**Product brief: magnetic hull-blasting robot**

**Who and why**
- Shipyards and repair docks blast hull sides by hand from staging. It is slow and dusty, and people work at height.
- We want a tethered robot that clings to the hull by magnets, drives over it and blasts a strip with steel shot.

**What it must do**
- Clean a strip 110 mm wide with S170 shot.
- Carry up to 1.5 kg of shot and use it again; run at least 15 minutes between top-ups.
- Send dust and paint to the yard's extractor.
- Drive at 4 m/min or more, and turn on the spot.
- Cross weld beads 6 mm high.
- Cut the shot feed and the blasting power within 2 s of the head leaving the hull.

**Holding on**
- Upright hulls, plate 8 mm and thicker.
- Hold without power, with a pull of at least three times the weight of robot, shot and tether.
- Carry 200 N of hanging cable and hose.
- Two fall-arrest anchors, each good for 5 kN.

**Size and handling**
- At most 650 mm long, 650 mm wide and 300 mm high, cables aside.
- At most 40 kg; two people lift it.

**Fits to**
- Supply: 230 V, 2.7 kW in all. Low voltage may be made in a box on the ground.
- Extractor: 40 mm hose, 20 l/s, 0.1 bar below the outside air.
- Arrest line: keyhole plate for a 14 mm neck.

**Environment**
- Outdoors in a shipyard: rain, grit, stray shot.

**Volume, cost, making**
- 40 a year.
- A premium professional tool. Safety and uptime come before price, but wearing parts must be cheap to replace.
- The maker is a small machine shop. There is no budget for casting dies or injection moulds, and fitters assemble by hand.

## Design

**What the wall asks**

I start with the load that can drop the robot. I allow 35 kg for the machine. With 1.5 kg of shot and 200 N of tether, 36.5 x 9.81 + 200 = 558 N hangs on the wall. Three times that is 1,670 N of magnetic pull, with no power. Electromagnets would let go in a power cut, so the magnets are permanent. They sit between the wheels and never touch the hull, because grit and shot would collect under magnets that roll on it.

The layout follows: two narrow drive modules, 92 mm wide and 356 mm apart, with the blasting head between them and two 25 mm cross tubes joining them. Each module has two 100 mm rubber-tyred wheels, and the robot steers by the difference in speed. A gearmotor at every wheel would be simpler, but each weighs about 3 kg. Even with chains and sprockets saved, two more would take 35 kg to 39, too close to the limit. So one motor drives the rear axle, and an 06B chain drives the front one.

Each module carries four NdFeB blocks, 50 x 40 x 15, poles alternating, 8.5 mm off the hull. I estimate 1,230 N a module. At 9.5 mm it would be 1,100, too little with wheels on a weld bead. An end magnet passes its whole flux to its neighbour through the steel yoke: about 1.65 mWb through 46 x 22 = 1,012 mm2 is 1.6 T, and 1.9 beside the screw's hole. Half that thickness would ask 3.3 T, which mild steel can't carry. Elsewhere the flux is less, so the yoke tapers to 5 mm. Along a weld the pull may reach 2,240 N a module, or 1,120 N on each M6 hanger: 56 MPa.

Turning on the spot loads the drives most. On bare steel, with the tyres squeezed, the pull rises to 1,400 N a module. At a friction of 0.8 each wheel then resists sideways with 0.8 x 700 = 560 N, 176 mm from the middle. The drives work 213 mm out, so each side must push 4 x 560 x 176 / (2 x 213) = 925 N, or 46 N m at the axle. Climbing straight takes 558 x 0.05 / 2 = 14 N m. A 120 W motor at 3,000 rpm gives 0.38 N m; through 200:1 at 55% that is 42 N m, and I rate the drive at 40, with 60 for short peaks. A turn begun while heading straight up may add the two, 60 N m, all of the peak, so turns must be short. A power-off brake holds each motor.

Along a weld a tyre may carry 1,120 N and so grip with 896, or 45 N m. On the sprocket's 27.4 mm radius that is 1,640 N in a chain good for 1,900. An acetal shoe, set from outside, takes up its wear.

A turn on the spot also bends the cross tubes. Each passes 463 N between the modules, and 463 x 132 mm on a 25 x 3 tube (1,022 mm3) is 60 MPa. 6061-T6 yields at about 240, but turns reverse the load, so fatigue at the clamps has still to be worked out.

For a fall, each module's front wall carries a bollard. At 5 kN the 14 mm wall, 80 mm between its plates, sees about 80 MPa beside the bollard's hole. Its four M6 screws see 1,250 N each, or 62 MPa in shear.

**Throwing a 110 mm strip and catching it again**

Compressed air would need another heavy hose in the tether. I throw the shot with a bladed wheel on the shaft of a bought 2.4 kW motor. Its fan lies square to the shaft. With the shaft across the track, the fan would lie along the track and clean little more than the 21 mm width of the blades; and motor, wheel and hopper are 415 mm long, more than the 356 mm gap. So the shaft points up the hull. The fan then lies across the track, and shot falls into the wheel from a hopper above.

At 14,000 rpm the blade tips, 42.5 mm out, run at 62 m/s and throw the shot at nearly 80. I meter 14 kg a minute. Bringing that to tip speed takes 0.23 kg/s x 62 x 0.0425 = 0.6 N m of the motor's 1.1. A cage with one window aims the fan to the right, toward the return duct.

A curved strike plate turns the rebound up the hull, a ramp scoops what runs low, and the duct leads both over into the hopper. The duct is 46 x 35 mm inside, so 20 l/s runs at 12 m/s, above the 7 to 9 at which this shot floats. Above the store the room widens, the air turns back at about 3 m/s, and paint leaves with it while shot drops through a sieve. A brass dipper under the nozzle starts and stops the flow. A gate that shuts on the stream would pinch grains; the dipper passes everything 1.5 mm clear.

**Letting a weld pass under**

The magnet covers and the head's skids stand 7 mm off the hull. I could let the head ride on rollers, but they would run in shot and lift the seal at every bead. Instead it hangs from a small self-locking actuator, on four equal links 128 mm long that keep it parallel to the hull. On an upright hull the slanting links draw it inward with 89/92 of its weight, and with 97/84 of it when fully lowered, so the 200 N actuator suits a head of up to 17 kg, less what the suction adds. Both have still to be measured. The actuator's lower pin lies in a slot, so a blow on the skids lifts the head and can't prise the robot off.

Only rubber and bristles touch the hull, and the brushes are pressed 7 mm. Front wheels on a 6 mm bead raise the seal's front by 6 x (126 + 176) / 352 = 5 mm, so it stays shut. The outer ring brush reaches further ahead, rises 8 mm there, and opens by 1 mm for a moment. An inductive sensor beside the seal drops at 6 mm of lift. It closes the valve, and about a second later the blast contactor opens.

**Making forty a year**

Without dies, the structure is 6061-T6 plate and block. Side plates and main decks are laser-cut, then pocketed, with 8.5 mm corners for a stout cutter. The hopper and duct casing are milled; the hopper's two through rooms are cut half from each side, so that the cutter stays short. Liners are 450 HB wear plate, laser-cut, some of them bent or rolled. Wheel, impeller, cage and spout are hardened tool steel, turned and milled. The tyres and the seal's lip need a simple rubber mould each. Motors, reducers, actuators, bearings, seals and chain are bought.

Each module has a sealed box with a driver board. The tether hangs from a wire sling on the rear tube, so no plug carries its weight. Blast motor, valve and lift unplug. A wired stop loop drops both supplies and the boards' stop relays. The controller lets the head rise or the robot turn on the spot only once the blast wheel has stopped, after a wait set by its run-down, which is still to be measured. Otherwise a coasting wheel could throw shot out of a lifted head, and blast motor and drives together would ask too much of the supply in a turn.

The head is built first, then hung on the tubes; the modules close on these from both sides. Wear parts follow, and leave the same way. Four screws free motor and wheel rearward, and six free the seal. The magnets come last: yoke and cover are already one when each live block is pushed into its own tunnel, so two can't jump together.

**Check against the brief**

- Strip 110 mm: sized for it; to be tested.
- Shot, 1.5 kg: 1 kg lies in the store. The other half kilo would be 2 s of flow on its way round, more than I can show, so a larger store has to be worked out. Fifteen minutes between top-ups: not shown. 15 x 14 = 210 kg pass the wheel, so losing even the whole 1 kg allows only 0.5% a round; to be tested. Recovery is my least certain point.
- Dust to the extractor: the 40 mm stub takes the hose. Whether 0.1 bar draws 20 l/s through brushes and passages isn't shown: the pressure loss has to be worked out; separation to be tested.
- Speed: pi x 0.1 x 15 rpm = 4.7 m/min against 4; met. Turning on the spot: on flat plate above the rating at worst; begun while heading straight up, the worst turn takes about 46 + 14 = 60 N m, all of the peak, with nothing left for rolling drag. A stronger gearmotor or a gentler turn has to be worked out; to be tested.
- Weld, 6 mm: 7 mm under the skids, about 6.2 with the tyres squeezed. Play in the lift's joints may use up the rest, and then the skids ride over the bead. The magnet covers stand as low, and can't give way; to be tested, and if they touch, the tyres must be stiffer. Along a bead the tyres squeeze further, by about 0.8 x 1,120 / 700 = 1.3 mm, and the covers would rub on it, so a 6 mm bead is to be crossed, not followed.
- Cut-off in 2 s: about 1 s by design; to be tested. The wheel has no brake and coasts. The controller keeps the head down meanwhile, but can't hold down one that is knocked off the hull; see step 1.
- Hold: 2,460 / 558 = 4.4 on flat plate, by estimate. With wheels on a bead the gap grows and the pull falls; to be tested there, on 8 mm plate, with shims to trim it. Thicker shims can hardly add to it: the covers have only 0.2 mm left over a bead, and the worst turn already takes all of the drives' peak. Front wheels on a bead widen the mean gap by 3 mm, which I estimate takes 30% of the pull: 2,460 x 0.7 / 558 = 3.1. With the magnets 1 mm further off it would be 1,540 / 558 = 2.8, a miss. So three times is in doubt on a bead, and more so on 8 mm plate, which carries less flux: a field calculation must settle the magnets' size.
- Tether, 200 N: under 15 MPa in the rear tube; the hose clamp's grip on the tether is to be tested. The suction hose has no sling of its own and must be tied to the tether.
- Anchors, 5 kN: the 14 mm necks fit the keyhole plate. The walls' 80 MPa is a third of their yield, and the M6 screws' 62 half that of even soft A2 steel in shear, but a fall on one anchor alone also loads the frame's joints; to be tested.
- Size: 576 wide, about 550 long, 254 high over the plugs, against 650, 650 and 300; met.
- Mass: first budget 30 kg, but the pieces add up to nearer 35; under 40, to be weighed. Two people lift it by the side handles; it drives on and off the hull over a plywood ramp, not modelled yet.
- Power: 2,400 W + 24 V x 14 A = 2,736 W with everything at full load; missed by 36 W and the low-voltage supply's own losses, unless the blast motor rests in turns. The controller sees to that; straight up, at a third of the drives' torque, the sum is about 2,550 W, to which those losses and the climb over a bead must still be added.
- Rain and grit: boxes, plugs and bearings are sealed, but the blast motor is cooled through open slots; missed in rain, with a risk of shock, and for grit and stray shot, which the 3.4 mm slots let in; see step 2.
- Cost: not costed. Whether wearing parts are cheap to replace isn't shown either; a set has to be priced.

Three more weaknesses remain. The dipper holds shot only while the robot heads up the hull, so it blasts only upward. When shut it has little overlap and may dribble. A coasting wheel can throw such shot out of an open head at someone, so step 1 must cure that. And part of the store lies dead on its flat floor, which needs more slope. Of the liners, the strike plate and roof liner will wear fastest, and are screwed in for that reason.

Neither of these steps is in the model below yet, and it can't be released without both:

1. A soft-edged shutter between dipper and wheel, sprung to close just after the dipper so that no stream jams it, to keep shot out of the wheel in any position; its room has to be worked out. Heading down, shot can still run back through the sieve into the duct; what then falls from the head is to be tested.
2. Hoods with fine screens over the blast motor's slots. Plain skirts that shed rain while the robot heads up would catch it heading down, so their shape and drains have to be worked out; water, grit and heat to be tested.

design.py (build123d, millimetres) builds the pieces and their assembly, and ends with product, the parts list, where each made piece names the folder of its shop programs. Its other words: bodies: what moves as one, the first standing still; joins: how the copies of a body hold; joints: a tree, each at 0 in the pose drawn; stops: copies that meet at the end of a range; loops: pins that close a linkage; couples: gears, screws, belts and cables; rolls: how it runs on the floor; cables: drawn only; order: each copy with the way it comes from, and how far; show: about six seconds of the product at work; along: threaded on before the wire is fixed; carries: the load of its use; yearly: how many are made in a year; spec: the ratings, loads, sizes and flows of such a product; drives: what moves each axis; tools: tool points with their payload; unit: two parts of one bought reducer or screw. Part 1 of 5:

FILE: design.py
"""Magnetic wall-climbing shot blasting robot. The hull is the floor; +y points up the hull."""
from functools import cache
from math import atan2, cos, degrees, hypot, pi, radians, sin, tan

from build123d import *


SIDES = (-1, 1)  # left, right
RIGHT, LEFT, AHEAD, BACK, UP, DOWN = (1, 0, 0), (-1, 0, 0), (0, 1, 0), (0, -1, 0), (0, 0, 1), (0, 0, -1)
STANDING = (Align.CENTER, Align.CENTER, Align.MIN)
PITCH = {2.5: 0.45, 3: 0.5, 4: 0.7, 5: 0.8, 6: 1, 8: 1.25}
CLEARANCE = {2.5: 2.9, 3: 3.4, 4: 4.5, 5: 5.5, 6: 6.6, 8: 8.5}
COUNTERBORE = {4: (8, 4.4), 5: (9.5, 5.5), 6: (11, 6.5)}  # across, deep
WASHER_T = 1.6  # M6
LEAD_IN, SLIP = 0.5, 0.02  # chamfer at fits; oversize of a dowel's sliding hole

# Drive module. Sizes in x hold for the right one and count from the robot's middle.
MODULE_IN, MODULE_OUT, MODULE_END = 178, 270, 240
MODULE_X, MODULE_W = (MODULE_IN + MODULE_OUT) / 2, MODULE_OUT - MODULE_IN
PLATE_T, PLATE_BOTTOM, PLATE_CORNER = 6, 20, 50
INNER_X, OUTER_X, SPAN = MODULE_IN + PLATE_T / 2, MODULE_OUT - PLATE_T / 2, MODULE_W - 2 * PLATE_T
DECK_Z, DECK_T, REAR_DECK_T, DECK_SEAM = 130, 6, 2, -158
PLATE_TOP, REAR_TOP = DECK_Z - DECK_T, DECK_Z - REAR_DECK_T
NOTCH_X, NOTCH_Z = 215, 102  # room for the reducer's spur head
WALL_T, FRONT_WALL_T, COVER_T, FRONT_WALL_BOTTOM, REAR_WALL_BOTTOM, COVER_BOTTOM = 8, 14, 3, 76, 80, 70
FRONT_WALL_Y, REAR_WALL_Y = MODULE_END - FRONT_WALL_T / 2, -MODULE_END + COVER_T + WALL_T / 2
BRIDGE_Y, BRIDGE_W, BRIDGE_TOP, BRIDGE_SCREW_Z, BRIDGE_DOWEL_Z = 62, 16, 67, 54, 62
FRONT_WALL_SCREWS = [(FRONT_WALL_Y, 95), (FRONT_WALL_Y, 117)]  # M6, above and below the bollard
REAR_WALL_SCREWS = [(REAR_WALL_Y, 95), (REAR_WALL_Y, 106)]
BRIDGE_SCREWS = [(k * BRIDGE_Y, BRIDGE_SCREW_Z) for k in SIDES]
BRIDGE_DOWELS = [(k * BRIDGE_Y, BRIDGE_DOWEL_Z) for k in SIDES]
JACKING_HOLES = [(FRONT_WALL_Y, 106), (REAR_WALL_Y, 118)]  # M5 screws in them push the outer plate off the walls
INNER_SCREWS = REAR_WALL_SCREWS[:1] + BRIDGE_SCREWS
OUTER_SCREWS = REAR_WALL_SCREWS + BRIDGE_SCREWS
DECK_SCREWS = [*[(INNER_X, y) for y in (182, 72, -88)], *[(OUTER_X, y) for y in (182, 58, -149)], (MODULE_X, MODULE_END - 4)]
REAR_DECK_SCREWS = [(OUTER_X, -215), (260, REAR_WALL_Y)]
COVER_SCREWS = [(252, 116), (222, 116), (252, 86), (200, 86)]
POCKET_DEEP, DECK_POCKET_DEEP, POCKET_RADIUS = 4, 4, 8.5
INNER_POCKETS = [(-140, -72, 26, 104), (-52, 52, 26, 112), (72, 148, 26, 104), (154, 220, 80, 112)]  # y from, to, z from, to
OUTER_POCKETS = [(-148, -72, 26, 112), (-52, -24, 26, 112), (24, 52, 26, 112), (72, 148, 26, 112), (154, 220, 80, 112), (-222, -154, 80, 112)]
DECK_POCKETS = [(187, 261, 134, 222), (204, 251, 56, 130), (240, 261, -60, 52), (204, 251, -152, -66)]  # x from, to, y from, to; underneath
DECK_WINDOW = (186, 234, -45, 35)  # under the connector box
BOLLARD_Z, BOLLARD_D, BOLLARD_L, BOLLARD_NECK_D, BOLLARD_NECK = 106, 20, 22, 14, (4, 12)

# Running gear
WHEEL_D, WHEEL_W, WHEEL_X, TYRE_T, TYRE_EDGE, RIM_T = 100, 50, 188, 6, 2, 3
WEB_X, WEB_T, WEB_HOLE_D, WEB_HOLE_R, SPOKE_T, WHEEL_BOSS_D = 208, 20, 22, 28, 7, 28
CHAIN_PITCH, ROLLER_D, CHAIN_INSIDE, CHAIN_W, CHAIN_H, CHAIN_SPAN = 9.525, 6.35, 5.72, 12, 8.2, 37  # ISO 606 06B-1
TEETH, TOOTH_W, SPROCKET_L = 18, 5.3, 20.5
AXLE_Y, AXLE_Z = CHAIN_SPAN * CHAIN_PITCH / 2, WHEEL_D / 2
AXLES = (-AXLE_Y, AXLE_Y)  # driven, front
SPROCKET_R, SPROCKET_X = CHAIN_PITCH / 2 / sin(pi / TEETH), WEB_X + WEB_T
CHAIN_X = SPROCKET_X + SPROCKET_L - TOOTH_W / 2
BEARING_BORE, BEARING_D, BEARING_W, SEAL_D, SEAL_W, END_PLAY = 15, 35, 11, 37, 6, 0.3  # 6202
CUP_D, CUP_L, CUP_FLOOR, CUP_FLANGE_D, CUP_FLANGE_T, CUP_PRESS, CUP_HOLE_D = 42, 20, 2.5, 50, 3, 0.07, 25
PILOT_D, PILOT_L = 30, 2
COLLAR_D, HUB_BORE, SLIDE_FIT = 20, 16, 0.03
AXLE_X = MODULE_IN + CUP_FLOOR
AXLE_L = MODULE_W - 2 * CUP_FLOOR - END_PLAY
SLEEVE_X = SPROCKET_X + SPROCKET_L
SLEEVE_L = AXLE_X + AXLE_L - BEARING_W - SLEEVE_X
KEY, KEY_SUNK, KEYWAY_OVER = 5, 3, 2.3  # DIN 6885 A
WHEEL_KEY_X, WHEEL_KEY_L, DRIVE_KEY_X, DRIVE_KEY_L = 228, 36, 156, 28
SHOE_L, SHOE_T, SHOE_H, SHOE_SCREW_Y, SHOE_SCREW_DOWN, SHOE_TRAVEL, INSERT_D, INSERT_L = 60, 23, 26, 14, 15, 40, 7, 12
SHOE_Z = AXLE_Z + SPROCKET_R - CHAIN_H / 2
SHOE_SCREWS = [(k * SHOE_SCREW_Y, SHOE_Z - SHOE_SCREW_DOWN) for k in SIDES]
GUARD_T, GUARD_L, GUARD_IN, GUARD_Z, GUARD_TOP, GUARD_SCREW_Z = 2, 244, 234.5, 14, 36, 30

# Magnet unit, 1230 N a side. The robot is driven onto the hull and off it over a plywood ramp, on which the pull fades
MAGNET_X, MAGNET_Z, MAGNET_W, MAGNET_L, MAGNET_H, MAGNET_R = 208, 8.5, 40, 50, 15, 4
MAGNET_YS = (-96, -28, 28, 96)
YOKE_W, YOKE_L, YOKE_T, MAGNET_SKIN, HANGER_SUNK, COVER_BEVEL, MAGNET_PLAY, MAGNET_STRIP_T = 46, 250, 22, 1.5, 12, 2.5, 0.2, 1.5
YOKE_Z, YOKE_THIN, YOKE_SLOPE_L = MAGNET_Z + MAGNET_H, 5, 36
BRIDGE_BOTTOM = YOKE_Z + YOKE_T + WASHER_T

# Gearmotor: 80 frame, four M5 on a circle of 94
MOTOR_X, MOTOR_Y, MOTOR_SIZE, MOTOR_Z, MOTOR_TOP, MOTOR_EAR_Z, MOTOR_BOLT = 174, -200, 80, 140, 215, 168, 33
MOTOR_LEAD_Z, TERMINAL_T = 200, 11
SPUR_Z, REDUCER_IN, REDUCER_HALF, WORM_X, WORM_CENTRES, WORM_D = 104, 134, 35, 158, 40, 18  # a worm stage of size 040
SPUR_RATIO, WORM_RATIO = 5, 40
WORM_Y = -AXLE_Y - WORM_CENTRES
MOTOR_BOLTS = [(a * MOTOR_BOLT, b * MOTOR_BOLT) for a in SIDES for b in SIDES]
REDUCER_BOLTS = [(a * 29, b * 21) for a in SIDES for b in SIDES]

# Connector box
BOX_X, BOX_Y, BOX_W, BOX_L, BOX_H = 206, -5, 70, 140, 66
BOX_SIDE, BOX_END, BOX_FLOOR, BOX_RADIUS, LID_T = 4, 9, 3, 10.5, 4
GASKET_W, GASKET_T, GASKET_SEAT, GASKET_RADIUS = 2.5, 3, 2.1, 4  # foam, squeezed 30% when the lid lands on the rim
LID_Z = DECK_Z + BOX_H
LID_TOP = LID_Z + LID_T
LID_SCREWS = [(0, k * (BOX_L / 2 - 4)) for k in SIDES]
BOARD_W, BOARD_L, BOARD_T, BOARD_CORNER, STANDOFF_H, STANDOFF_SEAL_T = 58, 118, 1.6, 6, 8, 1
BOARD_HOLES = [(a * 18, b * 52) for a in SIDES for b in SIDES]
BOARD_PLUGS = {"supply": (0, 52), "motor": (-22, 11), "Hall": (-23, -29), "link": (23, -40.5), "tool": (0, -53), "pendant": (23, -24.5), "ground": (-22, -43.5)}
STANDOFF_Z = DECK_Z + BOX_FLOOR + STANDOFF_SEAL_T
BOARD_Z = STANDOFF_Z + STANDOFF_H
SOCKET_Y, SOCKET_APART, SOCKET_FLANGE, SOCKET_FLANGE_T, SOCKET_D, SOCKET_SCREW, SOCKET_BELOW, PLUG_TOP = 47, 19, 26, 3, 18, 10.5, 14, 54
SOCKETS = [(-BOX_X - SOCKET_APART, BOX_Y + SOCKET_Y), (-BOX_X + SOCKET_APART, BOX_Y + SOCKET_Y), (BOX_X, BOX_Y + SOCKET_Y)]
SOCKET_SCREWS = [(a * SOCKET_SCREW, b * SOCKET_SCREW) for a in SIDES for b in SIDES]
GLAND_PAD_T, GLAND_PAD_SEAT, GLAND_PAD_W, GLAND_PAD_H = 1, 0.8, 48, 54
GLAND_X, MOTOR_GLAND_Z, SMALL_GLAND_Z, SMALL_GLAND_Y = BOX_X - BOX_W / 2, 182, 158, 11
VENT_Y, VENT_Z = -38, 180

# Handle
BAR_YS, BAR_W, BAR_T, POST_XS, POST_D, POST_H = (-112, 87), 28, 6, (190, 259), 20, 22
HANDLE_X, HANDLE_D, HANDLE_WALL, BAR_END = 278, 20, 2, 281
BAR_Z = DECK_Z + POST_H
HANDLE_Z, HANDLE_L = BAR_Z + BAR_T + HANDLE_D / 2, BAR_YS[1] - BAR_YS[0] + BAR_W

# Frame
TUBE_YS, TUBE_Z, TUBE_D, TUBE_WALL = (-52, 102), 175, 25, 3  # rear, front
ARM_IN, ARM_T, ARM_FOOT_Z, ARM_FOOT_W, ARM_TILTS = 132, 21, 102, 32, (-60, 25)  # tilt of each cap from upright
ARM_OUT, ARM_X = ARM_IN + ARM_T, ARM_IN + ARM_T / 2
ARM_HEEL_Z, ARM_THROAT_Z, ARM_SEAT_Z, ARM_BOLT_X = 138, 122, 134, 5
CAP_W, CAP_H, CAP_BEVEL, CAP_GAP, CAP_SCREW, CAP_SEAT, SADDLE_H = 46, 19, 11, 0.5, 17, 6, 16
LUG_YS, LUG_W, LUG_OUT, LUG_T, TONGUE_T, LUG_SCREW_X, LUG_SCREW_Y = (-137, 118), 28, 204, 12, 10, 196, 6
SIDE_BOLT_Y, SIDE_BOLT_Z, SIDE_BOLT_SUNK, LUG_SCREW_SUNK = 8, 112, 7, 6
LINK_IN, LINK_T, LINK_EYE_R, LINK_TOE_R, LINK_SHANK, LINK_WINDOW = 86, 20, 18, 11, 14, (26, 108, 7)  # from, to, wide
LINK_AHEAD, PIN_Z = 92, 86
LINK_L, LINK_ANGLE = hypot(LINK_AHEAD, TUBE_Z - PIN_Z), degrees(atan2(PIN_Z - TUBE_Z, LINK_AHEAD))
PIN_YS = tuple(y + LINK_AHEAD for y in TUBE_YS)
BUSH_D, BUSH_FLANGE_T, PIN_D, PIN_BUSH_D, PIN_COLLAR_D, PIN_BORE, LINK_PLAY = 28, 1.5, 12, 14, 16, 6.4, 0.3
SPACER_D, SPACER_X = 32, LINK_IN + LINK_T + BUSH_FLANGE_T + LINK_PLAY
FORK_GAP, FORK_T, FORK_H, FORK_TAIL, FORK_REACH, FORK_TIP_R, FORK_TIE_Y = 38, 8, 42, 25, 138, 11, 88
FORK_NOSE, FORK_BEVEL, FORK_SLIT, FORK_SEAT, FORK_TIE_THREAD, FORK_WAIST, FORK_GROOVE = 30, 8, 1.6, 10, (5, 10), 45, (3.5, 1)
FORK_SCREWS, FORK_PINCH = [(-15, k * 11) for k in SIDES], [(k * 6, 18) for k in SIDES]
LIFT_Y, LIFT_PIN_Z, LIFT_PIN_D, LIFT_EYE_W, LIFT_DOWN, LIFT_UP = TUBE_YS[1] + FORK_REACH, 52, 6, 12, 8, 12
FOOT_W, FOOT_L, FOOT_H, FOOT_BEVEL, FOOT_FLOOR, FLOAT, FLOAT_PLAY = 32, 24, 32, 6, 3, 12, 0.2
FOOT_SCREWS = [(a * 11, b * 7) for a in SIDES for b in SIDES]
EYE_GAP = LIFT_EYE_W + 2 * LINK_PLAY

# Blast head. The plates of the wheel housing follow each other along y.
HEAD_Y, HEAD_D, HEAD_Z, HEAD_T = 145, 316, 28, 4
HEAD_UNDER = HEAD_Z - HEAD_T
STACK_W, STACK_TOP, STACK_CORNER, HEAD_LID_T, SHAFT_Z = 140, 136, 4, 4, 82
MOTOR_PLATE_Y, MOTOR_PLATE_T, SEAL_PLATE_T, LINER_T, CHAMBER_T, WHEEL_COVER_T = 33, 14, 11, 3, 32, 10
SEAL_PLATE_Y = MOTOR_PLATE_Y + MOTOR_PLATE_T
HOUSING_Y, HOUSING_T = SEAL_PLATE_Y + SEAL_PLATE_T, CHAMBER_T + 2 * LINER_T
CHAMBER_Y, WHEEL_COVER_Y = HOUSING_Y + LINER_T, HOUSING_Y + HOUSING_T
HOPPER_Y = WHEEL_COVER_Y + WHEEL_COVER_T
STRIP_Y, STRIP_W = CHAMBER_Y + CHAMBER_T / 2, 110  # the fan of shot strikes the hull from x = -10 to 100
# The liners stand loose on the mouth plate, and come out through the mouth
VAULT_Z, VAULT_R, TOP_LINER_T, LINER_FROM, LINER_ARC, LINER_EAR, LINER_HOLE_D = 74, 55, 4, -9, 246, 8, 42
PLAY, SHEET_PLAY = 0.3, 0.7  # round milled and flat pieces; round bent and rolled ones
CAVITY_R = VAULT_R + TOP_LINER_T + PLAY
STACK_BOLTS = [(-61, 124), (61, 124), (-65, 44), (64, 97)]
STACK_DOWELS = [(k * 60, 110) for k in SIDES]
HOPPER_W, HOPPER_END = 116, 202
WHEEL_LID_SCREWS, WHEEL_LID_JACK = [(a * 52, STRIP_Y + b * 10) for a in SIDES for b in SIDES], (41, -11)
HOPPER_LID_SCREWS = [(-46, 171), (46, 171), (0, 116)]
BLAST_MOTOR_L, BLAST_CAP_L, BLAST_SPIGOT_D, BLAST_SHAFT_D, BLAST_BOLT = 226, 20, 50, 14, 27
BLAST_LEAD_AT, BLAST_LEAD_R, BLAST_LEAD_ANGLE, COUPLER_THREAD_L = 120, 67, 72, 7
BLAST_SOCKET = (BLAST_LEAD_R * cos(radians(BLAST_LEAD_ANGLE)), BLAST_LEAD_R * sin(radians(BLAST_LEAD_ANGLE)), BLAST_LEAD_AT)
BLAST_BOLTS = [(a * BLAST_BOLT, SHAFT_Z + b * BLAST_BOLT) for a in SIDES for b in SIDES]
# Motor, flange and wheel come out rearward as one, on four screws
FLANGE_W, FLANGE_H, FLANGE_CORNER, FLANGE_PLAY, FLANGE_SPIGOT_D, FLANGE_SCREW_SUNK, BLAST_SCREW_Y = 100, 96, 8, 0.5, 92, 4, 40.5
FLANGE_SCREWS = [(a * 43, SHAFT_Z + b * 41) for a in SIDES for b in SIDES]
HUB_Y, HUB_D, HUB_KEY_L, DRIVE_PIN_R, SHAFT_NOSE = 38, 30, 20, 11, 5
SLINGER_Y, SLINGER_D, SLINGER_T, SLINGER_ROOM_Y, SLINGER_ROOM_D, DRAIN_D = 52, 44, 3, 42, 52, 4
MAZE_T, MAZE_GAP, MAZE_COLLAR_T, MAZE_DEEP, MAZE_SCREW_R = 3, 1, 3, 4, 36
MAZE_Y = CHAMBER_Y - MAZE_T
MAZE_SCREWS = [(k * MAZE_SCREW_R, 0) for k in SIDES] + [(0, k * MAZE_SCREW_R) for k in SIDES]
# Wheel and feed
ROTOR_Y, ROTOR_D, DISC_T, BLADES, BLADE_T, BLADE_H, BLADE_ROOT_R, BLADE_FILLET = CHAMBER_Y + 2, 88, 7, 6, 5, 21, 22.5, 1
IMPELLER_D, IMPELLER_BORE, IMPELLER_BASE, IMPELLER_SLOT, IMPELLER_SEAT, IMPELLER_FILLET, IMPELLER_PILOT = 31, 18, 5, 6, 3.5, 0.5, 1.5
CAGE_D, CAGE_BORE, CAGE_WINDOW_W, CAGE_WINDOW_L, CAGE_PLAY, CAGE_GROOVE_D, CAGE_GROOVE_W, CAGE_SCREW_L = 41, 34, 14, 16, 0.2, 39, 5, 25
CAGE_L = HOPPER_Y - ROTOR_Y - DISC_T - 1.5
CAGE_AIM = 95  # of the window from the top, with the wheel's turn: the fan slants 15 to 65 degrees to the right, toward the duct
THROAT_D, SPOUT_BORE, SPOUT_NOSE, SPOUT_FLANGE_D, SPOUT_FLANGE_T = 32, 17, 13.5, 40, 3
NOZZLE_W, NOZZLE_L, NOZZLE_WALL, NOZZLE_RIM, OUTLET_Y = 10, 24, 1.5, 1.5, 142  # its slot passes 14 kg of S170 shot a minute
VALVE_Y, DIPPER_BORE, VALVE_D, VALVE_GAP, VALVE_RIM, VALVE_END_T = 125, 24, 27, 1.5, 8, 3  # VALVE_RIM: the cup's rim and the nozzle's mouth, below the axis
VALVE_BORE, VALVE_HALF = VALVE_D + 2 * VALVE_GAP, NOZZLE_L / 2 + NOZZLE_WALL + VALVE_GAP
VALVE_STUB_D, VALVE_FROM, VALVE_STEM_D, VALVE_STEM_L, VALVE_BUSH_L, WIPER_D, WIPER_W = 10, -37, 4, 10, 8, 17, 3
VALVE_BUSH_X = VALVE_HALF + VALVE_END_T + VALVE_GAP
FEED_BLOCK_X = VALVE_BUSH_X + VALVE_BUSH_L
ROTARY_D, ROTARY_FLANGE_D, ROTARY_EAR, ROTARY_OUT = 25.5, 35, 21, 16
SENSOR, SENSOR_M, SENSOR_Z, SENSOR_L = (-114, 88), 18, 8, 35  # level with the strip, beside the seal
STACK_POCKET, POCKET_FLOOR = (28, 54, 48, 128), 2
# Hopper and air wash
STORE_XS, OUTLET_X, FUNNEL_ANGLE, HOPPER_WALL, ROOM_WALL, ROOM_RADIUS, LOW_ROOM_TOPS = (-41, 25), 20, 22, 4, 3, 6.2, (99, 72)
BLOCK_POCKET_Y, BLOCK_HALF, WALL_POCKET_W, WALL_POCKET_ZS = 122, 19, 8, ((47, 77), (95, 124))
COVER_BOLTS = [(k * 12.5, z) for k in SIDES for z in (42, 120)]
SEPARATOR_XS, SEPARATOR_TOP, SEPARATOR_CORNER, SIEVE_Y, SIEVE_T = (STORE_XS[0] - ROOM_WALL, STORE_XS[1] + ROOM_WALL), 130, 8, 182, 1.5
SIEVE_SLOT_W, SIEVE_SLOT_L, SIEVE_SLOTS = 6, 46, (9, 2)
DUST_FLOOR_X, DUST_ROOM_YS, DUST_ROOM_ZS, PASSAGE_STEP, PASSAGE_Y = SEPARATOR_XS[1] + ROOM_WALL, (109, 168), (82, 126), (41, 95), 164
BAFFLE_T, BAFFLE_X, DOOR_T, DOOR_DEEP, DOOR_WALL, DOOR_TOP, DOOR_GAP = 1.5, 3, 4, 18.5, 2.5, 122, 1.5
DOOR_Y = HOPPER_END + BAFFLE_T
DOOR_SCREWS = [(-52, 40), (-49, 131), (49, 131)]
STRIKE_R, STRIKE_T, STRIKE_ANGLES, STRIKE_SCREWS, SKIRT_Z = 126, 5, (-39, -15), (-35, -19), 8  # about the head's middle
FLOOR_T, BEND_T, DUCT_ROOF, DUCT_IN, DUCT_TOP, DUCT_END_X, DUCT_BENDS, DUCT_INNER_BEND, BEND_FROM = 2, 2.5, 65, 80, 216, -3, (44, 28), 18, 112
DUCT_FLOOR, CASING_ROOF, DUCT_OUT, SIEVE_TOP = HEAD_Z + FLOOR_T, DUCT_ROOF + LINER_T, STRIKE_R + BEND_T, SIEVE_Y + SIEVE_T
CASING_WALL, CASING_R, CASING_REAR, CASING_END_X, CASING_CORNER, CASING_IN, CASING_KNEE_Y = 3, 133.5, 46, -10, 30, 73, 168
CASING_TOP = CASING_ROOF + CASING_WALL
RAMP_Y, RAMP_R, RAMP_ANGLE, RAMP_L, RAMP_XS, RAMP_TIP_X, RAMP_RELIEF = 123, 6, 45, 25.5, (81, 122), 116, 3
ROOF_SCREWS = [(103, 95), (103, 160), (66, 205)]
BEND_SCREW_Z, BEND_SCREW_Y, BEND_SCREW_X = 48, 150, 55
STACK_SCREW_XS, STACK_SCREW_YS = (-36, 62), (SEAL_PLATE_Y + SEAL_PLATE_T / 2, WHEEL_COVER_Y + WHEEL_COVER_T / 2)
STACK_SCREWS = [(x, y) for x in STACK_SCREW_XS for y in STACK_SCREW_YS]
HOPPER_SCREWS = [(0, 113), (-51, 183), (50, 143)]
CASING_SCREWS = [(76, 52), (66, 175), (119, 209), (-2, 214)]
# The seal, which comes off as one. At work the head hangs from the lift, with all that is rigid 7 or 8 off the hull, so a 6 mm weld passes under it.
# A wheel on that weld lifts the seal by 5 at most; lip and brushes are pressed 7
MOUTH_X, MOUTH_T, FRAME_T, FRAME_BAR, FRAME_ARC_BAR, FRAME_FRONT, RIB_X, RIB_Y = -25, 2, 8, 10, 6, 126, -38, 86
FRAME_TOP = HEAD_UNDER - MOUTH_T
FRAME_Z, FRAME_R = FRAME_TOP - FRAME_T, STRIKE_R + STRIKE_T + FRAME_ARC_BAR
LIP_LEFT, LIP_T, LIP_ROOT_Z, LIP_ANGLE, LIP_REACH, LIP_FOOT_ANGLE, LIP_FOOT, LIP_CLAMP_Z = -87, 3, 10.5, 72, 15, 12, 5.6, 12
LIP_PRESS = 35  # degrees by which the hull bends the lip back
LIP_END = [(103, 3.5), (90.5, 13)]  # x, and the way down its slope: this end is pressed against the side curtain
FRAME_LEFT, LIP_Y = LIP_LEFT - PLAY, HOUSING_Y - LIP_T
FRAME_REAR, LIP_FROM, LIP_TO = LIP_Y - FRAME_BAR, LIP_LEFT + FRAME_BAR, 94.5
FRAME_SCREWS = [(-82, 52), (-82, 102), *[(x, FRAME_FRONT - FRAME_BAR / 2) for x in (-33, 42, 66)], (87, FRAME_REAR + FRAME_BAR / 2)]
LIP_SCREW_XS = (-64, -18, 28, 74)
CURTAIN_T, CURTAIN_GAP, CURTAIN_NOTCH, CURTAIN_ANGLES, ARC_SCREWS = 4, 0.5, 9, (-52, -4), (-42, -28, -14)
BRUSH_SCREW_Z, BRUSH_W, BRUSH_TIP = FRAME_Z + FRAME_T / 2, 6, 0.1
FRONT_L, FRONT_SCREWS = 173, (-70, -28, 28, 70)
SIDE_BRUSH_L, SIDE_BRUSH_SCREWS, INLET_BRUSH_L, INLET_BRUSH_SCREWS = 90, (-19, 11, 31), 50, (-19, 1)  # the inlet brush's threads lie in line with two of the side brush's
FRONT_X, SIDE_BRUSH_Y, INLET_BRUSH_Y = RIB_X + FRONT_L / 2, FRAME_FRONT - SIDE_BRUSH_L / 2, RIB_Y + INLET_BRUSH_L / 2
SKID_X, SKID_Y, SKID_Z, SKID_W, SKID_L, SKID_SOLE, SKID_RISE, SKID_SCREW_Y, SKID_SEAT_Z = 104, 172, 7, 14, 50, 10, 5, 14, 15.4
SKID_SCREWS = [(a * SKID_X, SKID_Y + b * SKID_SCREW_Y) for a in SIDES for b in SIDES]
SKIRT_R, SKIRT_W, SKIRT_SCREW_R, SKIRT_LUG, SKIRT_FLANGE_T, SKIRT_LUGS = 156, 5, 145, 14, 4, (10, 90, 170, 245, 290)
SKIRT_SCREWS = [(SKIRT_SCREW_R * cos(radians(a)), HEAD_Y + SKIRT_SCREW_R * sin(radians(a))) for a in SKIRT_LUGS]
# Dust stub: it rises between the cross tubes, where a 48 mm hose and its clamp stay clear at full lift
DUST_D, DUST_WALL, DUST_Y, DUST_Z, DUST_LEAN, DUST_FLANGE_T, ELBOW_R, ELBOW_LEG, STUB_BEND, STUB_L = 40, 1.5, 128, 101, 12, 3, 40, 46, 45, 58
DUST_SCREWS = [(y, z) for y in (114, 163) for z in (78, 131)]

# The tether's relief: a wire sling on the rear tube, a snap hook and four links in one line
TETHER_D, SLING_X, RELIEF_YAW, RELIEF_RISE = 22, -76, 250, 16
SLING_L, SLING_WIRE, HOOK_L, RELIEF_LINK_L, RELIEF_LINK_R, RELIEF_WIRE = 56, 1.5, 60, 42, 5, 3.5
CLAMP_ASIDE = RELIEF_LINK_R + (RELIEF_WIRE + TETHER_D) / 2 + 0.3


# ---------------------------------------------------------------- features that many pieces share

def outline(corners, plane=Plane.XY):
    """A sketch through corners (u, v), or (u, v, radius) where the corner is rounded."""
    with BuildSketch() as shape:
        Polygon(*[corner[:2] for corner in corners], align=None)
        for u, v, *radius in corners:
            if radius:
                fillet(shape.vertices().sort_by_distance((u, v, 0))[0], radius[0])
    return plane * shape.sketch


def panel(u0, u1, v0, v1, plane=Plane.XY, radius=0):
    """A rectangle between limits."""
    return outline([(u, v, radius) if radius else (u, v) for u, v in ((u0, v0), (u1, v0), (u1, v1), (u0, v1))], plane)


def side_view(x=0):
    return Plane.YZ.offset(x)


def end_view(y=0):
    return Plane.XZ.offset(-y)


def plan_view(z=0):
    return Plane.XY.offset(z)


def half_section(corners):
    """The section (radius, height) of a round piece."""
    return outline(corners, Plane.XZ)


def drill(points, way, d, depth):
    with Locations(*[Plane(point, z_dir=way) for point in points]):
        Cylinder(d / 2, depth, align=STANDING, mode=Mode.SUBTRACT)


def countersink(points, way, d, mouth):
    with Locations(*[Plane(point, z_dir=way) for point in points]):
        Cone(mouth / 2, d / 2, (mouth - d) / 2, align=STANDING, mode=Mode.SUBTRACT)


def tap(points, way, m, depth):
    """A blind thread, with its core hole three pitches deeper."""
    drill(points, way, m, depth)
    drill(points, way, m - PITCH[m], depth + 3 * PITCH[m])


def ream(points, way, d, depth):
    """A fitting hole with its lead-in."""
    drill(points, way, d, depth)
    countersink(points, way, d, d + 2 * LEAD_IN)


def counterbore(points, way, m, depth, sunk=None):
    drill(points, way, CLEARANCE[m], depth)
    drill(points, way, COUNTERBORE[m][0], sunk or COUNTERBORE[m][1])


def flush_hole(points, way, m, depth):
    """For an ISO 10642 screw."""
    drill(points, way, CLEARANCE[m], depth)
    countersink(points, way, CLEARANCE[m], 2.24 * m)


def keyway(bore, z0, length):
    """In a hub, toward +x."""
    extrude(panel(0, bore / 2 + KEYWAY_OVER, -KEY / 2, KEY / 2, plan_view(z0)), length, dir=UP, mode=Mode.SUBTRACT)


def key_outline(d, z, length):
    """The floor of a key's seat in a shaft along z, toward +x."""
    with BuildSketch() as seat:
        SlotOverall(length, KEY, rotation=90)
    return side_view(d / 2 - KEY_SUNK) * Pos(0, z) * seat.sketch


def ring(outside, inside, length, edge=0, mouth=0):
    """A plain ring along z, with chamfers on its outer edges and at its mouths."""
    with BuildPart() as piece:
        Cylinder(outside / 2, length, align=STANDING)
        if edge:
            chamfer(piece.edges().filter_by(GeomType.CIRCLE), edge)
        Hole(inside / 2)
        if mouth:
            chamfer(piece.edges().filter_by(GeomType.CIRCLE).group_by(SortBy.RADIUS)[0], mouth)
    return piece.part


# ---------------------------------------------------------------- drive module

def side_plate(pocket_side, rear_top, pockets, screws, deck_x):
    """What all side plates share. They are pocketed on the side of the wheels."""
    face = -PLATE_T / 2
    with BuildPart() as plate:
        extrude(outline([(-MODULE_END, PLATE_BOTTOM, PLATE_CORNER), (MODULE_END, PLATE_BOTTOM, PLATE_CORNER), (MODULE_END, PLATE_TOP),
                         (DECK_SEAM, PLATE_TOP), (DECK_SEAM, rear_top), (-MODULE_END, rear_top)], side_view(face)), PLATE_T, dir=RIGHT)
        for pocket in pockets:
            extrude(panel(*pocket, side_view(pocket_side * PLATE_T / 2), POCKET_RADIUS), POCKET_DEEP, dir=(-pocket_side, 0, 0), mode=Mode.SUBTRACT)
        ream([(pocket_side * PLATE_T / 2, y, AXLE_Z) for y in AXLES], (-pocket_side, 0, 0), CUP_D, PLATE_T)
        drill([(face, y, z) for y, z in screws], RIGHT, CLEARANCE[4], PLATE_T)
        drill([(face, y, z) for y, z in FRONT_WALL_SCREWS], RIGHT, CLEARANCE[6], PLATE_T)
        ream([(pocket_side * PLATE_T / 2, y, z) for y, z in BRIDGE_DOWELS], (-pocket_side, 0, 0), 4 + SLIP, PLATE_T)
        tap([(0, y, PLATE_TOP) for x, y in DECK_SCREWS if x == deck_x], DOWN, 3, 8)
    return plate.part


def inner_side_plate(side):
    face = -PLATE_T / 2
    blank = side_plate(side, NOTCH_Z, INNER_POCKETS, INNER_SCREWS, INNER_X)
    with BuildPart() as plate:
        add(blank)
        drill([(face, y - AXLE_Y, z + AXLE_Z) for y, z in REDUCER_BOLTS], RIGHT, 5, PLATE_T)
        drill([(face, y + k * SIDE_BOLT_Y, SIDE_BOLT_Z) for y in LUG_YS for k in SIDES], RIGHT, 5, PLATE_T)
    return plate.part


def outer_side_plate(side):
    blank = side_plate(-side, REAR_TOP, OUTER_POCKETS, OUTER_SCREWS, OUTER_X)
    with BuildPart() as plate:
        add(blank)
        with BuildSketch(side_view()):  # the chain shoe is set from outside
            with Locations(*[(y, z + SHOE_TRAVEL / 2) for y, z in SHOE_SCREWS]):
                SlotCenterToCenter(SHOE_TRAVEL, CLEARANCE[6], rotation=90)
        extrude(amount=PLATE_T, both=True, mode=Mode.SUBTRACT)
        tap([(0, REAR_DECK_SCREWS[0][1], REAR_TOP)], DOWN, 3, 8)
        drill([(-PLATE_T / 2, y, z) for y, z in JACKING_HOLES], RIGHT, 5, PLATE_T)
        drill([(-PLATE_T / 2, k * BRIDGE_Y, GUARD_SCREW_Z) for k in SIDES], RIGHT, 4, PLATE_T)
    return plate.part


def make_left_inner_plate():
    return inner_side_plate(-1)


def make_right_inner_plate():
    return inner_side_plate(1)


def make_left_outer_plate():
    return outer_side_plate(-1)


def make_right_outer_plate():
    return outer_side_plate(1)


def make_front_wall():
    """It carries the bollard, and so takes a fall."""
    with BuildPart() as wall:
        extrude(panel(-SPAN / 2, SPAN / 2, FRONT_WALL_BOTTOM, PLATE_TOP, end_view(-FRONT_WALL_T / 2)), FRONT_WALL_T, dir=AHEAD)
        for k in SIDES:
            tap([(k * SPAN / 2, 0, z) for _, z in FRONT_WALL_SCREWS], (-k, 0, 0), 6, 16)
        tap([(0, DECK_SCREWS[-1][1] - FRONT_WALL_Y, PLATE_TOP)], DOWN, 3, 8)
        drill([(0, FRONT_WALL_T / 2, BOLLARD_Z)], BACK, 8, FRONT_WALL_T)
    return wall.part


def notched(half, bottom, face):
    """The end view of what closes the rear, round the spur head."""
    notch = NOTCH_X - MODULE_X
    return outline([(-half, bottom), (half, bottom), (half, REAR_TOP), (notch, REAR_TOP), (notch, NOTCH_Z, 3.5), (-half, NOTCH_Z)], end_view(face))


def make_rear_wall():
    with BuildPart() as wall:
        extrude(notched(SPAN / 2, REAR_WALL_BOTTOM, -WALL_T / 2), WALL_T, dir=AHEAD)
        tap([(SPAN / 2, 0, z) for _, z in REAR_WALL_SCREWS], LEFT, 4, 12)
        tap([(-SPAN / 2, 0, REAR_WALL_SCREWS[0][1])], RIGHT, 4, 12)
        tap([(REAR_DECK_SCREWS[1][0] - MODULE_X, 0, REAR_TOP)], DOWN, 3, 8)
        drill([(x - MODULE_X, -WALL_T / 2, z) for x, z in COVER_SCREWS], AHEAD, 3, WALL_T)
    return wall.part


def make_rear_cover():
    """Reaches below the wall and guards the wheel."""
    with BuildPart() as cover:
        extrude(notched(SPAN / 2 - 0.5, COVER_BOTTOM, -COVER_T / 2), COVER_T, dir=AHEAD)
        drill([(x - MODULE_X, -COVER_T / 2, z) for x, z in COVER_SCREWS], AHEAD, CLEARANCE[3], COVER_T)
    return cover.part


def make_bridge():
    """Ties the side plates together inside the chain's loop, and carries the magnets"""
    with BuildPart() as bridge:
        extrude(panel(-SPAN / 2, SPAN / 2, -BRIDGE_W / 2, BRIDGE_W / 2, plan_view(BRIDGE_BOTTOM)), BRIDGE_TOP - BRIDGE_BOTTOM, dir=UP)
        for k in SIDES:
            tap([(k * SPAN / 2, 0, BRIDGE_SCREW_Z)], (-k, 0, 0), 4, 12)
            ream([(k * SPAN / 2, 0, BRIDGE_DOWEL_Z)], (-k, 0, 0), 4, 8)
        drill([(MAGNET_X - MODULE_X, 0, BRIDGE_BOTTOM)], UP, 6, BRIDGE_TOP - BRIDGE_BOTTOM)
    return bridge.part


def deck_pockets(z):
    return [panel(x0 - MODULE_X, x1 - MODULE_X, y0, y1, plan_view(z), POCKET_RADIUS) for x0, x1, y0, y1 in DECK_POCKETS]


def deck_plate(side):
    """The left one is turned over, so its pockets are in the other face."""
    def spots(places):
        return [(x - MODULE_X, y, DECK_T / 2) for x, y in places]
    with BuildPart() as deck:
        extrude(panel(-MODULE_W / 2, MODULE_W / 2, DECK_SEAM + 0.3, MODULE_END, plan_view(-DECK_T / 2)), DECK_T, dir=UP)
        extrude(panel(*[x - MODULE_X for x in DECK_WINDOW[:2]], *DECK_WINDOW[2:], radius=8), DECK_T, both=True, mode=Mode.SUBTRACT)
        for shape in deck_pockets(-side * DECK_T / 2):
            extrude(shape, DECK_POCKET_DEEP, dir=(0, 0, side), mode=Mode.SUBTRACT)
        drill(spots(DECK_SCREWS), DOWN, CLEARANCE[3], DECK_T)
        drill(spots((x, y) for x in POST_XS for y in BAR_YS), DOWN, 5, DECK_T)
        drill(spots((LUG_SCREW_X, y + k * LUG_SCREW_Y) for y in LUG_YS for k in SIDES), DOWN, 4, DECK_T)
        drill(spots((BOX_X + x, BOX_Y + y) for x, y in BOARD_HOLES), DOWN, 4, DECK_T)
    return deck.part


def make_deck():
    return deck_plate(1)


def make_left_deck():
    return deck_plate(-1)


def make_rear_deck():
    with BuildPart() as deck:
        extrude(panel(NOTCH_X - MODULE_X, MODULE_W / 2, -MODULE_END, DECK_SEAM - 0.3, plan_view(-REAR_DECK_T / 2)), REAR_DECK_T, dir=UP)
        drill([(x - MODULE_X, y, REAR_DECK_T / 2) for x, y in REAR_DECK_SCREWS], DOWN, CLEARANCE[3], REAR_DECK_T)
    return deck.part


def make_anchor_bollard():
    """Its neck takes the keyhole plate of the fall arrest line."""
    r, neck, (low, high) = BOLLARD_D / 2, BOLLARD_NECK_D / 2, BOLLARD_NECK
    with BuildPart() as bollard:
        revolve(half_section([(0, 0), (r - LEAD_IN, 0), (r, LEAD_IN), (r, low), (neck, low), (neck, high), (r, high), (r, BOLLARD_L - 2), (r - 2, BOLLARD_L), (0, BOLLARD_L)]), Axis.Z)
        Hole(CLEARANCE[8] / 2)
    return bollard.part


def cup(end):
    """A seat for a 6202 bearing and its lip seal, pressed into a side plate from within.
    A sleeve through its floor backs the inner ring while the axle is pressed in"""
    seat, flange, bore, seal = (CUP_D + CUP_PRESS) / 2, CUP_FLANGE_D / 2, BEARING_D / 2, SEAL_D / 2
    with BuildPart() as piece:
        revolve(half_section([*end, (seat - LEAD_IN, 0), (seat, LEAD_IN), (seat, PLATE_T), (flange, PLATE_T), (flange, PLATE_T + CUP_FLANGE_T),
                              (CUP_D / 2, PLATE_T + CUP_FLANGE_T), (CUP_D / 2, CUP_L - LEAD_IN), (CUP_D / 2 - LEAD_IN, CUP_L), (seal + LEAD_IN, CUP_L),
                              (seal, CUP_L - LEAD_IN), (seal, CUP_L - SEAL_W), (bore + 0.3, CUP_L - SEAL_W), (bore, CUP_L - SEAL_W - 0.3),
                              (bore, CUP_FLOOR), (CUP_HOLE_D / 2, CUP_FLOOR)]), Axis.Z)
    return piece.part


def make_bearing_cup():
    return cup([(CUP_HOLE_D / 2, 0)])


def make_drive_cup():
    """Its pilot centres the reducer."""
    pilot = (PILOT_D - 0.05) / 2
    return cup([(CUP_HOLE_D / 2, -PILOT_L), (pilot - LEAD_IN, -PILOT_L), (pilot, LEAD_IN - PILOT_L), (pilot, 0)])


def axle(inner_end):
    """Journals 15 k6, a collar for the inner lip seal, and a keyed seat for wheel and sprocket"""
    journal, collar, seat = BEARING_BORE / 2, COLLAR_D / 2, (HUB_BORE - SLIDE_FIT) / 2
    shoulder, step = WEB_X - AXLE_X, SLEEVE_X - AXLE_X - 0.5
    with BuildPart() as piece:
        revolve(half_section([*inner_end, (journal, BEARING_W), (collar - LEAD_IN, BEARING_W), (collar, BEARING_W + LEAD_IN), (collar, shoulder), (seat, shoulder),
                              (seat, step - LEAD_IN), (journal, step), (journal, AXLE_L - LEAD_IN), (journal - LEAD_IN, AXLE_L), (0, AXLE_L)]), Axis.Z)
        extrude(key_outline(HUB_BORE, WHEEL_KEY_X - AXLE_X, WHEEL_KEY_L), KEY, dir=RIGHT, mode=Mode.SUBTRACT)
    return piece.part


def make_front_axle():
    return axle([(0, 0), (BEARING_BORE / 2 - LEAD_IN, 0), (BEARING_BORE / 2, LEAD_IN)])

def make_drive_axle():
    stub, end = (BEARING_BORE - SLIDE_FIT) / 2, REDUCER_IN + 1 - AXLE_X
    blank = axle([(0, end), (stub - LEAD_IN, end), (stub, end + LEAD_IN), (stub, -1), (BEARING_BORE / 2, 0)])
    with BuildPart() as piece:
        add(blank)
        extrude(key_outline(BEARING_BORE, DRIVE_KEY_X - AXLE_X, DRIVE_KEY_L), KEY, dir=RIGHT, mode=Mode.SUBTRACT)
    return piece.part


def make_axle_sleeve():
    """The outer lip seal runs on it"""
    return ring(COLLAR_D, BEARING_BORE + 0.1, SLEEVE_L, LEAD_IN)


def rim_profile():
    r, inside, web, bore = WHEEL_D / 2 - TYRE_T, WHEEL_D / 2 - TYRE_T - RIM_T, WEB_X - WHEEL_X, HUB_BORE / 2
    return [(inside, 0), (r - LEAD_IN, 0), (r, LEAD_IN), (r, WHEEL_W - LEAD_IN), (r - LEAD_IN, WHEEL_W), (inside, WHEEL_W), (inside, web + WEB_T),
            (bore, web + WEB_T), (bore, web + LEAD_IN), (bore + LEAD_IN, web), (inside, web)]


def rim_recess():
    with BuildSketch() as shape:
        Circle(WHEEL_D / 2 - TYRE_T - RIM_T)
        Circle(WHEEL_BOSS_D / 2, mode=Mode.SUBTRACT)
    return plan_view(WEB_X - WHEEL_X + SPOKE_T) * shape.sketch


def make_wheel_rim():
    """Dished on both sides for the bearing cup and the sprocket's hub"""
    with BuildPart() as rim:
        revolve(half_section(rim_profile()), Axis.Z)
        extrude(rim_recess(), WEB_T - SPOKE_T, dir=UP, mode=Mode.SUBTRACT)
        keyway(HUB_BORE, WEB_X - WHEEL_X, WEB_T)
        with PolarLocations(WEB_HOLE_R, 6, 30):
            Hole(WEB_HOLE_D / 2)
    return rim.part


def make_tyre():
    """Bonded on the rim"""
    return ring(WHEEL_D, WHEEL_D - 2 * TYRE_T + 0.1, WHEEL_W, TYRE_EDGE)


def make_chain_shoe():
    """Lifts the chain's upper run from within the loop. Up the side plate's slots it takes up 10 mm, a whole pitch; its screws clamp brass inserts"""
    half = SHOE_L / 2
    with BuildPart() as shoe:
        extrude(outline([(-half, -6), (-half + 16, 0, 30), (half - 16, 0, 30), (half, -6), (half, -SHOE_H, 3), (-half, -SHOE_H, 3)], side_view(-SHOE_T)), SHOE_T, dir=RIGHT)
        drill([(0, k * SHOE_SCREW_Y, -SHOE_SCREW_DOWN) for k in SIDES], LEFT, INSERT_D, INSERT_L + 1.5)
    return shoe.part


def make_chain_guard():
    """A trough round the chain's lower run, which parts it from the hull and from the shot on the magnets"""
    t, inner, floor = GUARD_T, GUARD_IN - MODULE_OUT, GUARD_Z
    with BuildPart() as guard:
        extrude(outline([(inner, GUARD_TOP), (inner, floor, 2 * t), (t, floor, 2 * t), (t, GUARD_TOP), (0, GUARD_TOP), (0, floor + t, t), (inner + t, floor + t, t), (inner + t, GUARD_TOP)],
                        end_view(-GUARD_L / 2)), GUARD_L, dir=AHEAD)
        drill([(0, k * BRIDGE_Y, GUARD_SCREW_Z) for k in SIDES], RIGHT, CLEARANCE[4], t)
    return guard.part


def make_magnet_yoke():
    """Closes the flux of four magnets whose poles alternate. The whole flux of an end magnet passes to its neighbour under a bridge, where the yoke is thickest;
    it tapers with the flux toward its ends and its middle"""
    crest, foot = BRIDGE_W / 2, BRIDGE_W / 2 + YOKE_SLOPE_L
    humps = [corner for y in (BRIDGE_Y, -BRIDGE_Y)
             for corner in ((y + foot, YOKE_THIN, POCKET_RADIUS), (y + crest, YOKE_T), (y - crest, YOKE_T), (y - foot, YOKE_THIN, POCKET_RADIUS))]
    with BuildPart() as yoke:
        extrude(outline([(-YOKE_L / 2, 0), (YOKE_L / 2, 0), (YOKE_L / 2, YOKE_THIN, 2), *humps, (-YOKE_L / 2, YOKE_THIN, 2)], side_view(-YOKE_W / 2)), YOKE_W, dir=RIGHT)
        drill([(0, k * BRIDGE_Y, 0) for k in SIDES], UP, CLEARANCE[6], YOKE_T)
    return yoke.part


def magnet_slots():
    """Open toward +x"""
    half, end = MAGNET_L / 2 + PLAY, -MAGNET_W / 2 - PLAY
    return [panel(end, YOKE_W / 2 + 6, y - half, y + half, plan_view(MAGNET_SKIN - MAGNET_PLAY), MAGNET_R + MAGNET_PLAY) for y in MAGNET_YS]


def make_magnet_cover():
    """It is bonded to the bare yoke, and makes four tunnels with it. The live magnets are pushed into these from the side, one at a time, out of a wooden channel:
    they slide along the yoke, and can neither jump, tip nor meet. Its smooth face, from which stray shot wipes off, clears a 6 mm weld that it crosses, but not one that it follows"""
    height = MAGNET_H + MAGNET_SKIN
    with BuildPart() as cover:
        extrude(panel(-YOKE_W / 2, YOKE_W / 2, -YOKE_L / 2, YOKE_L / 2, radius=4), height, dir=UP)
        chamfer(cover.edges().group_by(Axis.Z)[0], COVER_BEVEL)
        for shape in magnet_slots():
            extrude(shape, height, dir=UP, mode=Mode.SUBTRACT)
        counterbore([(0, k * BRIDGE_Y, 0) for k in SIDES], UP, 6, height, HANGER_SUNK)
    return cover.part


def make_magnet_strip():
    """Closes the tunnels"""
    with BuildPart() as strip:
        extrude(panel(-YOKE_L / 2, YOKE_L / 2, COVER_BEVEL, MAGNET_H + MAGNET_SKIN + YOKE_THIN, side_view(YOKE_W / 2), 2), MAGNET_STRIP_T, dir=RIGHT)
    return strip.part


# ---------------------------------------------------------------- connector boxes and handles

def box_outline():
    return panel(-BOX_W / 2, BOX_W / 2, -BOX_L / 2, BOX_L / 2, radius=1)


def box_room(z, wider=0, radius=BOX_RADIUS):
    x, y = BOX_W / 2 - BOX_SIDE + wider, BOX_L / 2 - BOX_END + wider
    return panel(-x, x, -y, y, plan_view(z), radius)


def gasket_outline(z):
    return box_room(z, GASKET_W, GASKET_RADIUS + GASKET_W)


def make_connector_box():
    with BuildPart() as box:
        extrude(box_outline(), BOX_H, dir=UP)
        extrude(box_room(BOX_FLOOR), BOX_H, dir=UP, mode=Mode.SUBTRACT)
        extrude(gasket_outline(BOX_H), GASKET_SEAT, dir=DOWN, mode=Mode.SUBTRACT)
        drill([(x, y, 0) for x, y in BOARD_HOLES], UP, CLEARANCE[4], BOX_FLOOR)
        tap([(x, y, BOX_H) for x, y in LID_SCREWS], DOWN, 3, 8)
        # M16 x 1.5 and M12 x 1.5 for the glands and the vent
        drill([(-BOX_W / 2, 0, MOTOR_GLAND_Z - DECK_Z)], RIGHT, 16, BOX_SIDE)
        drill([(-BOX_W / 2, k * SMALL_GLAND_Y, SMALL_GLAND_Z - DECK_Z) for k in SIDES] + [(-BOX_W / 2, VENT_Y, VENT_Z - DECK_Z)], RIGHT, 12, BOX_SIDE)
    return box.part


def make_lid_gasket():
    """Closed-cell EPDM in the rim's rebate, inside the lid's screws and outside the sockets' screws"""
    with BuildPart() as gasket:
        extrude(gasket_outline(0), GASKET_T, dir=UP)
        extrude(box_room(0, 0, GASKET_RADIUS), GASKET_T, dir=UP, mode=Mode.SUBTRACT)
    return gasket.part


def make_gland_pad():
    """The oval seal under a box's three glands."""
    top = LID_Z - 1
    with BuildPart() as pad:
        extrude(panel(-GLAND_PAD_W / 2, GLAND_PAD_W / 2, top - GLAND_PAD_H, top, side_view(), 18), GLAND_PAD_T, dir=LEFT)
        drill([(0, 0, MOTOR_GLAND_Z)], LEFT, 16.2, GLAND_PAD_T)
        drill([(0, k * SMALL_GLAND_Y, SMALL_GLAND_Z) for k in SIDES], LEFT, 12.2, GLAND_PAD_T)
    return pad.part


def box_lid(socket_xs):
    with BuildPart() as lid:
        extrude(box_outline(), LID_T, dir=UP)
        drill([(x, y, 0) for x, y in LID_SCREWS], UP, CLEARANCE[3], LID_T)
        drill([(x, SOCKET_Y, 0) for x in socket_xs], UP, SOCKET_D + 0.5, LID_T)
        drill([(x + u, SOCKET_Y + v, 0) for x in socket_xs for u, v in SOCKET_SCREWS], UP, 2.5, LID_T)
    return lid.part


def make_left_box_lid():
    return box_lid([-SOCKET_APART, SOCKET_APART])


def make_right_box_lid():
    return box_lid([0])


def board_corners():
    w, l, c = BOARD_W / 2, BOARD_L / 2, BOARD_CORNER
    return [(-w + c, -l), (w - c, -l), (w, -l + c), (w, l - c), (w - c, l), (-w + c, l), (-w, l - c), (-w, -l + c)]


def make_driver_board():
    """Brushless drive, brake switch, one H-bridge, the stop relay and the bus, under conformal lacquer. Its tall plugs lie on the side away from the glands"""
    with BuildPart() as board:
        extrude(outline(board_corners()), BOARD_T, dir=UP)
        drill([(x, y, 0) for x, y in BOARD_HOLES], UP, 4.3, BOARD_T)
    return board.part


def make_handle_tube():
    return ring(HANDLE_D, HANDLE_D - 2 * HANDLE_WALL, HANDLE_L)


def make_handle_bar():
    with BuildPart() as bar:
        with BuildSketch():
            Circle(BAR_W / 2)
            Rectangle(BAR_END - POST_XS[0], BAR_W, align=(Align.MIN, Align.CENTER))
        extrude(amount=BAR_T)
        flush_hole([(x - POST_XS[0], 0, BAR_T) for x in POST_XS], DOWN, 5, BAR_T)
    return bar.part


def make_handle_post():
    return ring(POST_D, CLEARANCE[5], POST_H, LEAD_IN)


# ---------------------------------------------------------------- frame

def make_frame_lug():
    """Hooks over the deck's edge; an arm stands on its tongue."""
    top, bottom, out = DECK_Z + LUG_T, ARM_FOOT_Z - TONGUE_T, MODULE_IN
    corners = [(ARM_IN, bottom), (out, bottom), (out, DECK_Z), (LUG_OUT, DECK_Z), (LUG_OUT, top), (ARM_OUT, top), (ARM_OUT, ARM_FOOT_Z), (ARM_IN, ARM_FOOT_Z)]
    with BuildPart() as lug:
        extrude(outline([(x - out, z) for x, z in corners], end_view(-LUG_W / 2)), LUG_W, dir=AHEAD)
        counterbore([(LUG_SCREW_X - out, k * LUG_SCREW_Y, top) for k in SIDES], DOWN, 4, LUG_T, LUG_SCREW_SUNK)
        drill([(0, k * SIDE_BOLT_Y, SIDE_BOLT_Z) for k in SIDES], LEFT, CLEARANCE[5], out - ARM_OUT)
        drill([(ARM_X + k * ARM_BOLT_X - out, 0, bottom) for k in SIDES], UP, 4, TONGUE_T)
    return lug.part


def on_cap(tilt, across, up):
    """(y, z) from a tube's centre, for a place given across and up its tilted cap."""
    a = radians(tilt)
    return across * cos(a) - up * sin(a), across * sin(a) + up * cos(a)


def arm(end, flank):
    """A saddle for a cross tube on a foot; flank: the corners from the saddle's rear side round to its front side."""
    tilt, foot = ARM_TILTS[end], LUG_YS[end] - TUBE_YS[end]
    saddle = [on_cap(tilt, *p) for p in ((CAP_W / 2, -SADDLE_H), (CAP_W / 2, -CAP_GAP), (-CAP_W / 2, -CAP_GAP), (-CAP_W / 2, -SADDLE_H))]
    with BuildPart() as piece:
        extrude(outline(saddle + [(foot + y, z - TUBE_Z, *r) for y, z, *r in flank], side_view(-ARM_T / 2)), ARM_T, dir=RIGHT)
        drill([(-ARM_T / 2, 0, 0)], RIGHT, TUBE_D, ARM_T)
        tap([(0, *on_cap(tilt, k * CAP_SCREW, -CAP_GAP)) for k in SIDES], (0, *on_cap(tilt, 0, -1)), 5, 11)
        for k in SIDES:  # counterbored from both sides, so that it serves left and right
            counterbore([(k * ARM_T / 2, foot + j * SIDE_BOLT_Y, SIDE_BOLT_Z - TUBE_Z) for j in SIDES], (-k, 0, 0), 5, ARM_T, SIDE_BOLT_SUNK)
    return piece.part


def make_rear_arm():
    half, foot = ARM_FOOT_W / 2, LUG_YS[0] - TUBE_YS[0]
    blank = arm(0, [(-half, ARM_HEEL_Z), (-half, ARM_FOOT_Z), (half, ARM_FOOT_Z), (half, ARM_THROAT_Z, 10)])
    with BuildPart() as piece:
        add(blank)
        counterbore([(k * ARM_BOLT_X, foot, 0) for k in SIDES], DOWN, 4, TUBE_Z - ARM_FOOT_Z, TUBE_Z - ARM_SEAT_Z)
    return piece.part


def make_front_post():
    half = ARM_FOOT_W / 2
    return arm(1, [(-half, ARM_THROAT_Z, 10), (-half, ARM_FOOT_Z), (half, ARM_FOOT_Z), (half, ARM_THROAT_Z, 10)])


def make_tube_cap():
    half = CAP_W / 2
    with BuildPart() as cap:
        extrude(outline([(-half, CAP_GAP), (half, CAP_GAP), (half, CAP_H - CAP_BEVEL), (half - CAP_BEVEL, CAP_H), (CAP_BEVEL - half, CAP_H), (-half, CAP_H - CAP_BEVEL)],
                        side_view(-ARM_T / 2)), ARM_T, dir=RIGHT)
        drill([(-ARM_T / 2, 0, 0)], RIGHT, TUBE_D, ARM_T)
        counterbore([(0, k * CAP_SCREW, CAP_H) for k in SIDES], DOWN, 5, CAP_H, CAP_H - CAP_SEAT)
    return cap.part


def make_cross_tube():
    """Aluminium, so that the frame twists over a weld seam without yielding."""
    return ring(TUBE_D, TUBE_D - 2 * TUBE_WALL, 2 * ARM_OUT)


def make_tube_sleeve():
    """Keeps a link off the arm."""
    return ring(SPACER_D, TUBE_D + 0.2, ARM_IN - SPACER_X, LEAD_IN)


def make_head_link():
    """One of the four equal links on which the head stays parallel to the hull."""
    with BuildPart() as link:
        with BuildSketch() as shape:
            Circle(LINK_EYE_R)
            Rectangle(LINK_L, LINK_SHANK, align=(Align.MIN, Align.CENTER))
            with Locations((LINK_L, 0)):
                Circle(LINK_TOE_R)
            fillet([v for v in shape.vertices() if abs(abs(v.Y) - LINK_SHANK / 2) < 0.01], 12)
            with Locations((sum(LINK_WINDOW[:2]) / 2, 0)):
                SlotOverall(LINK_WINDOW[1] - LINK_WINDOW[0], LINK_WINDOW[2], mode=Mode.SUBTRACT)
        extrude(amount=LINK_T)
        ream([(0, 0, LINK_T)], DOWN, BUSH_D, LINK_T)
        ream([(LINK_L, 0, LINK_T)], DOWN, PIN_BUSH_D, LINK_T)
    return link.part
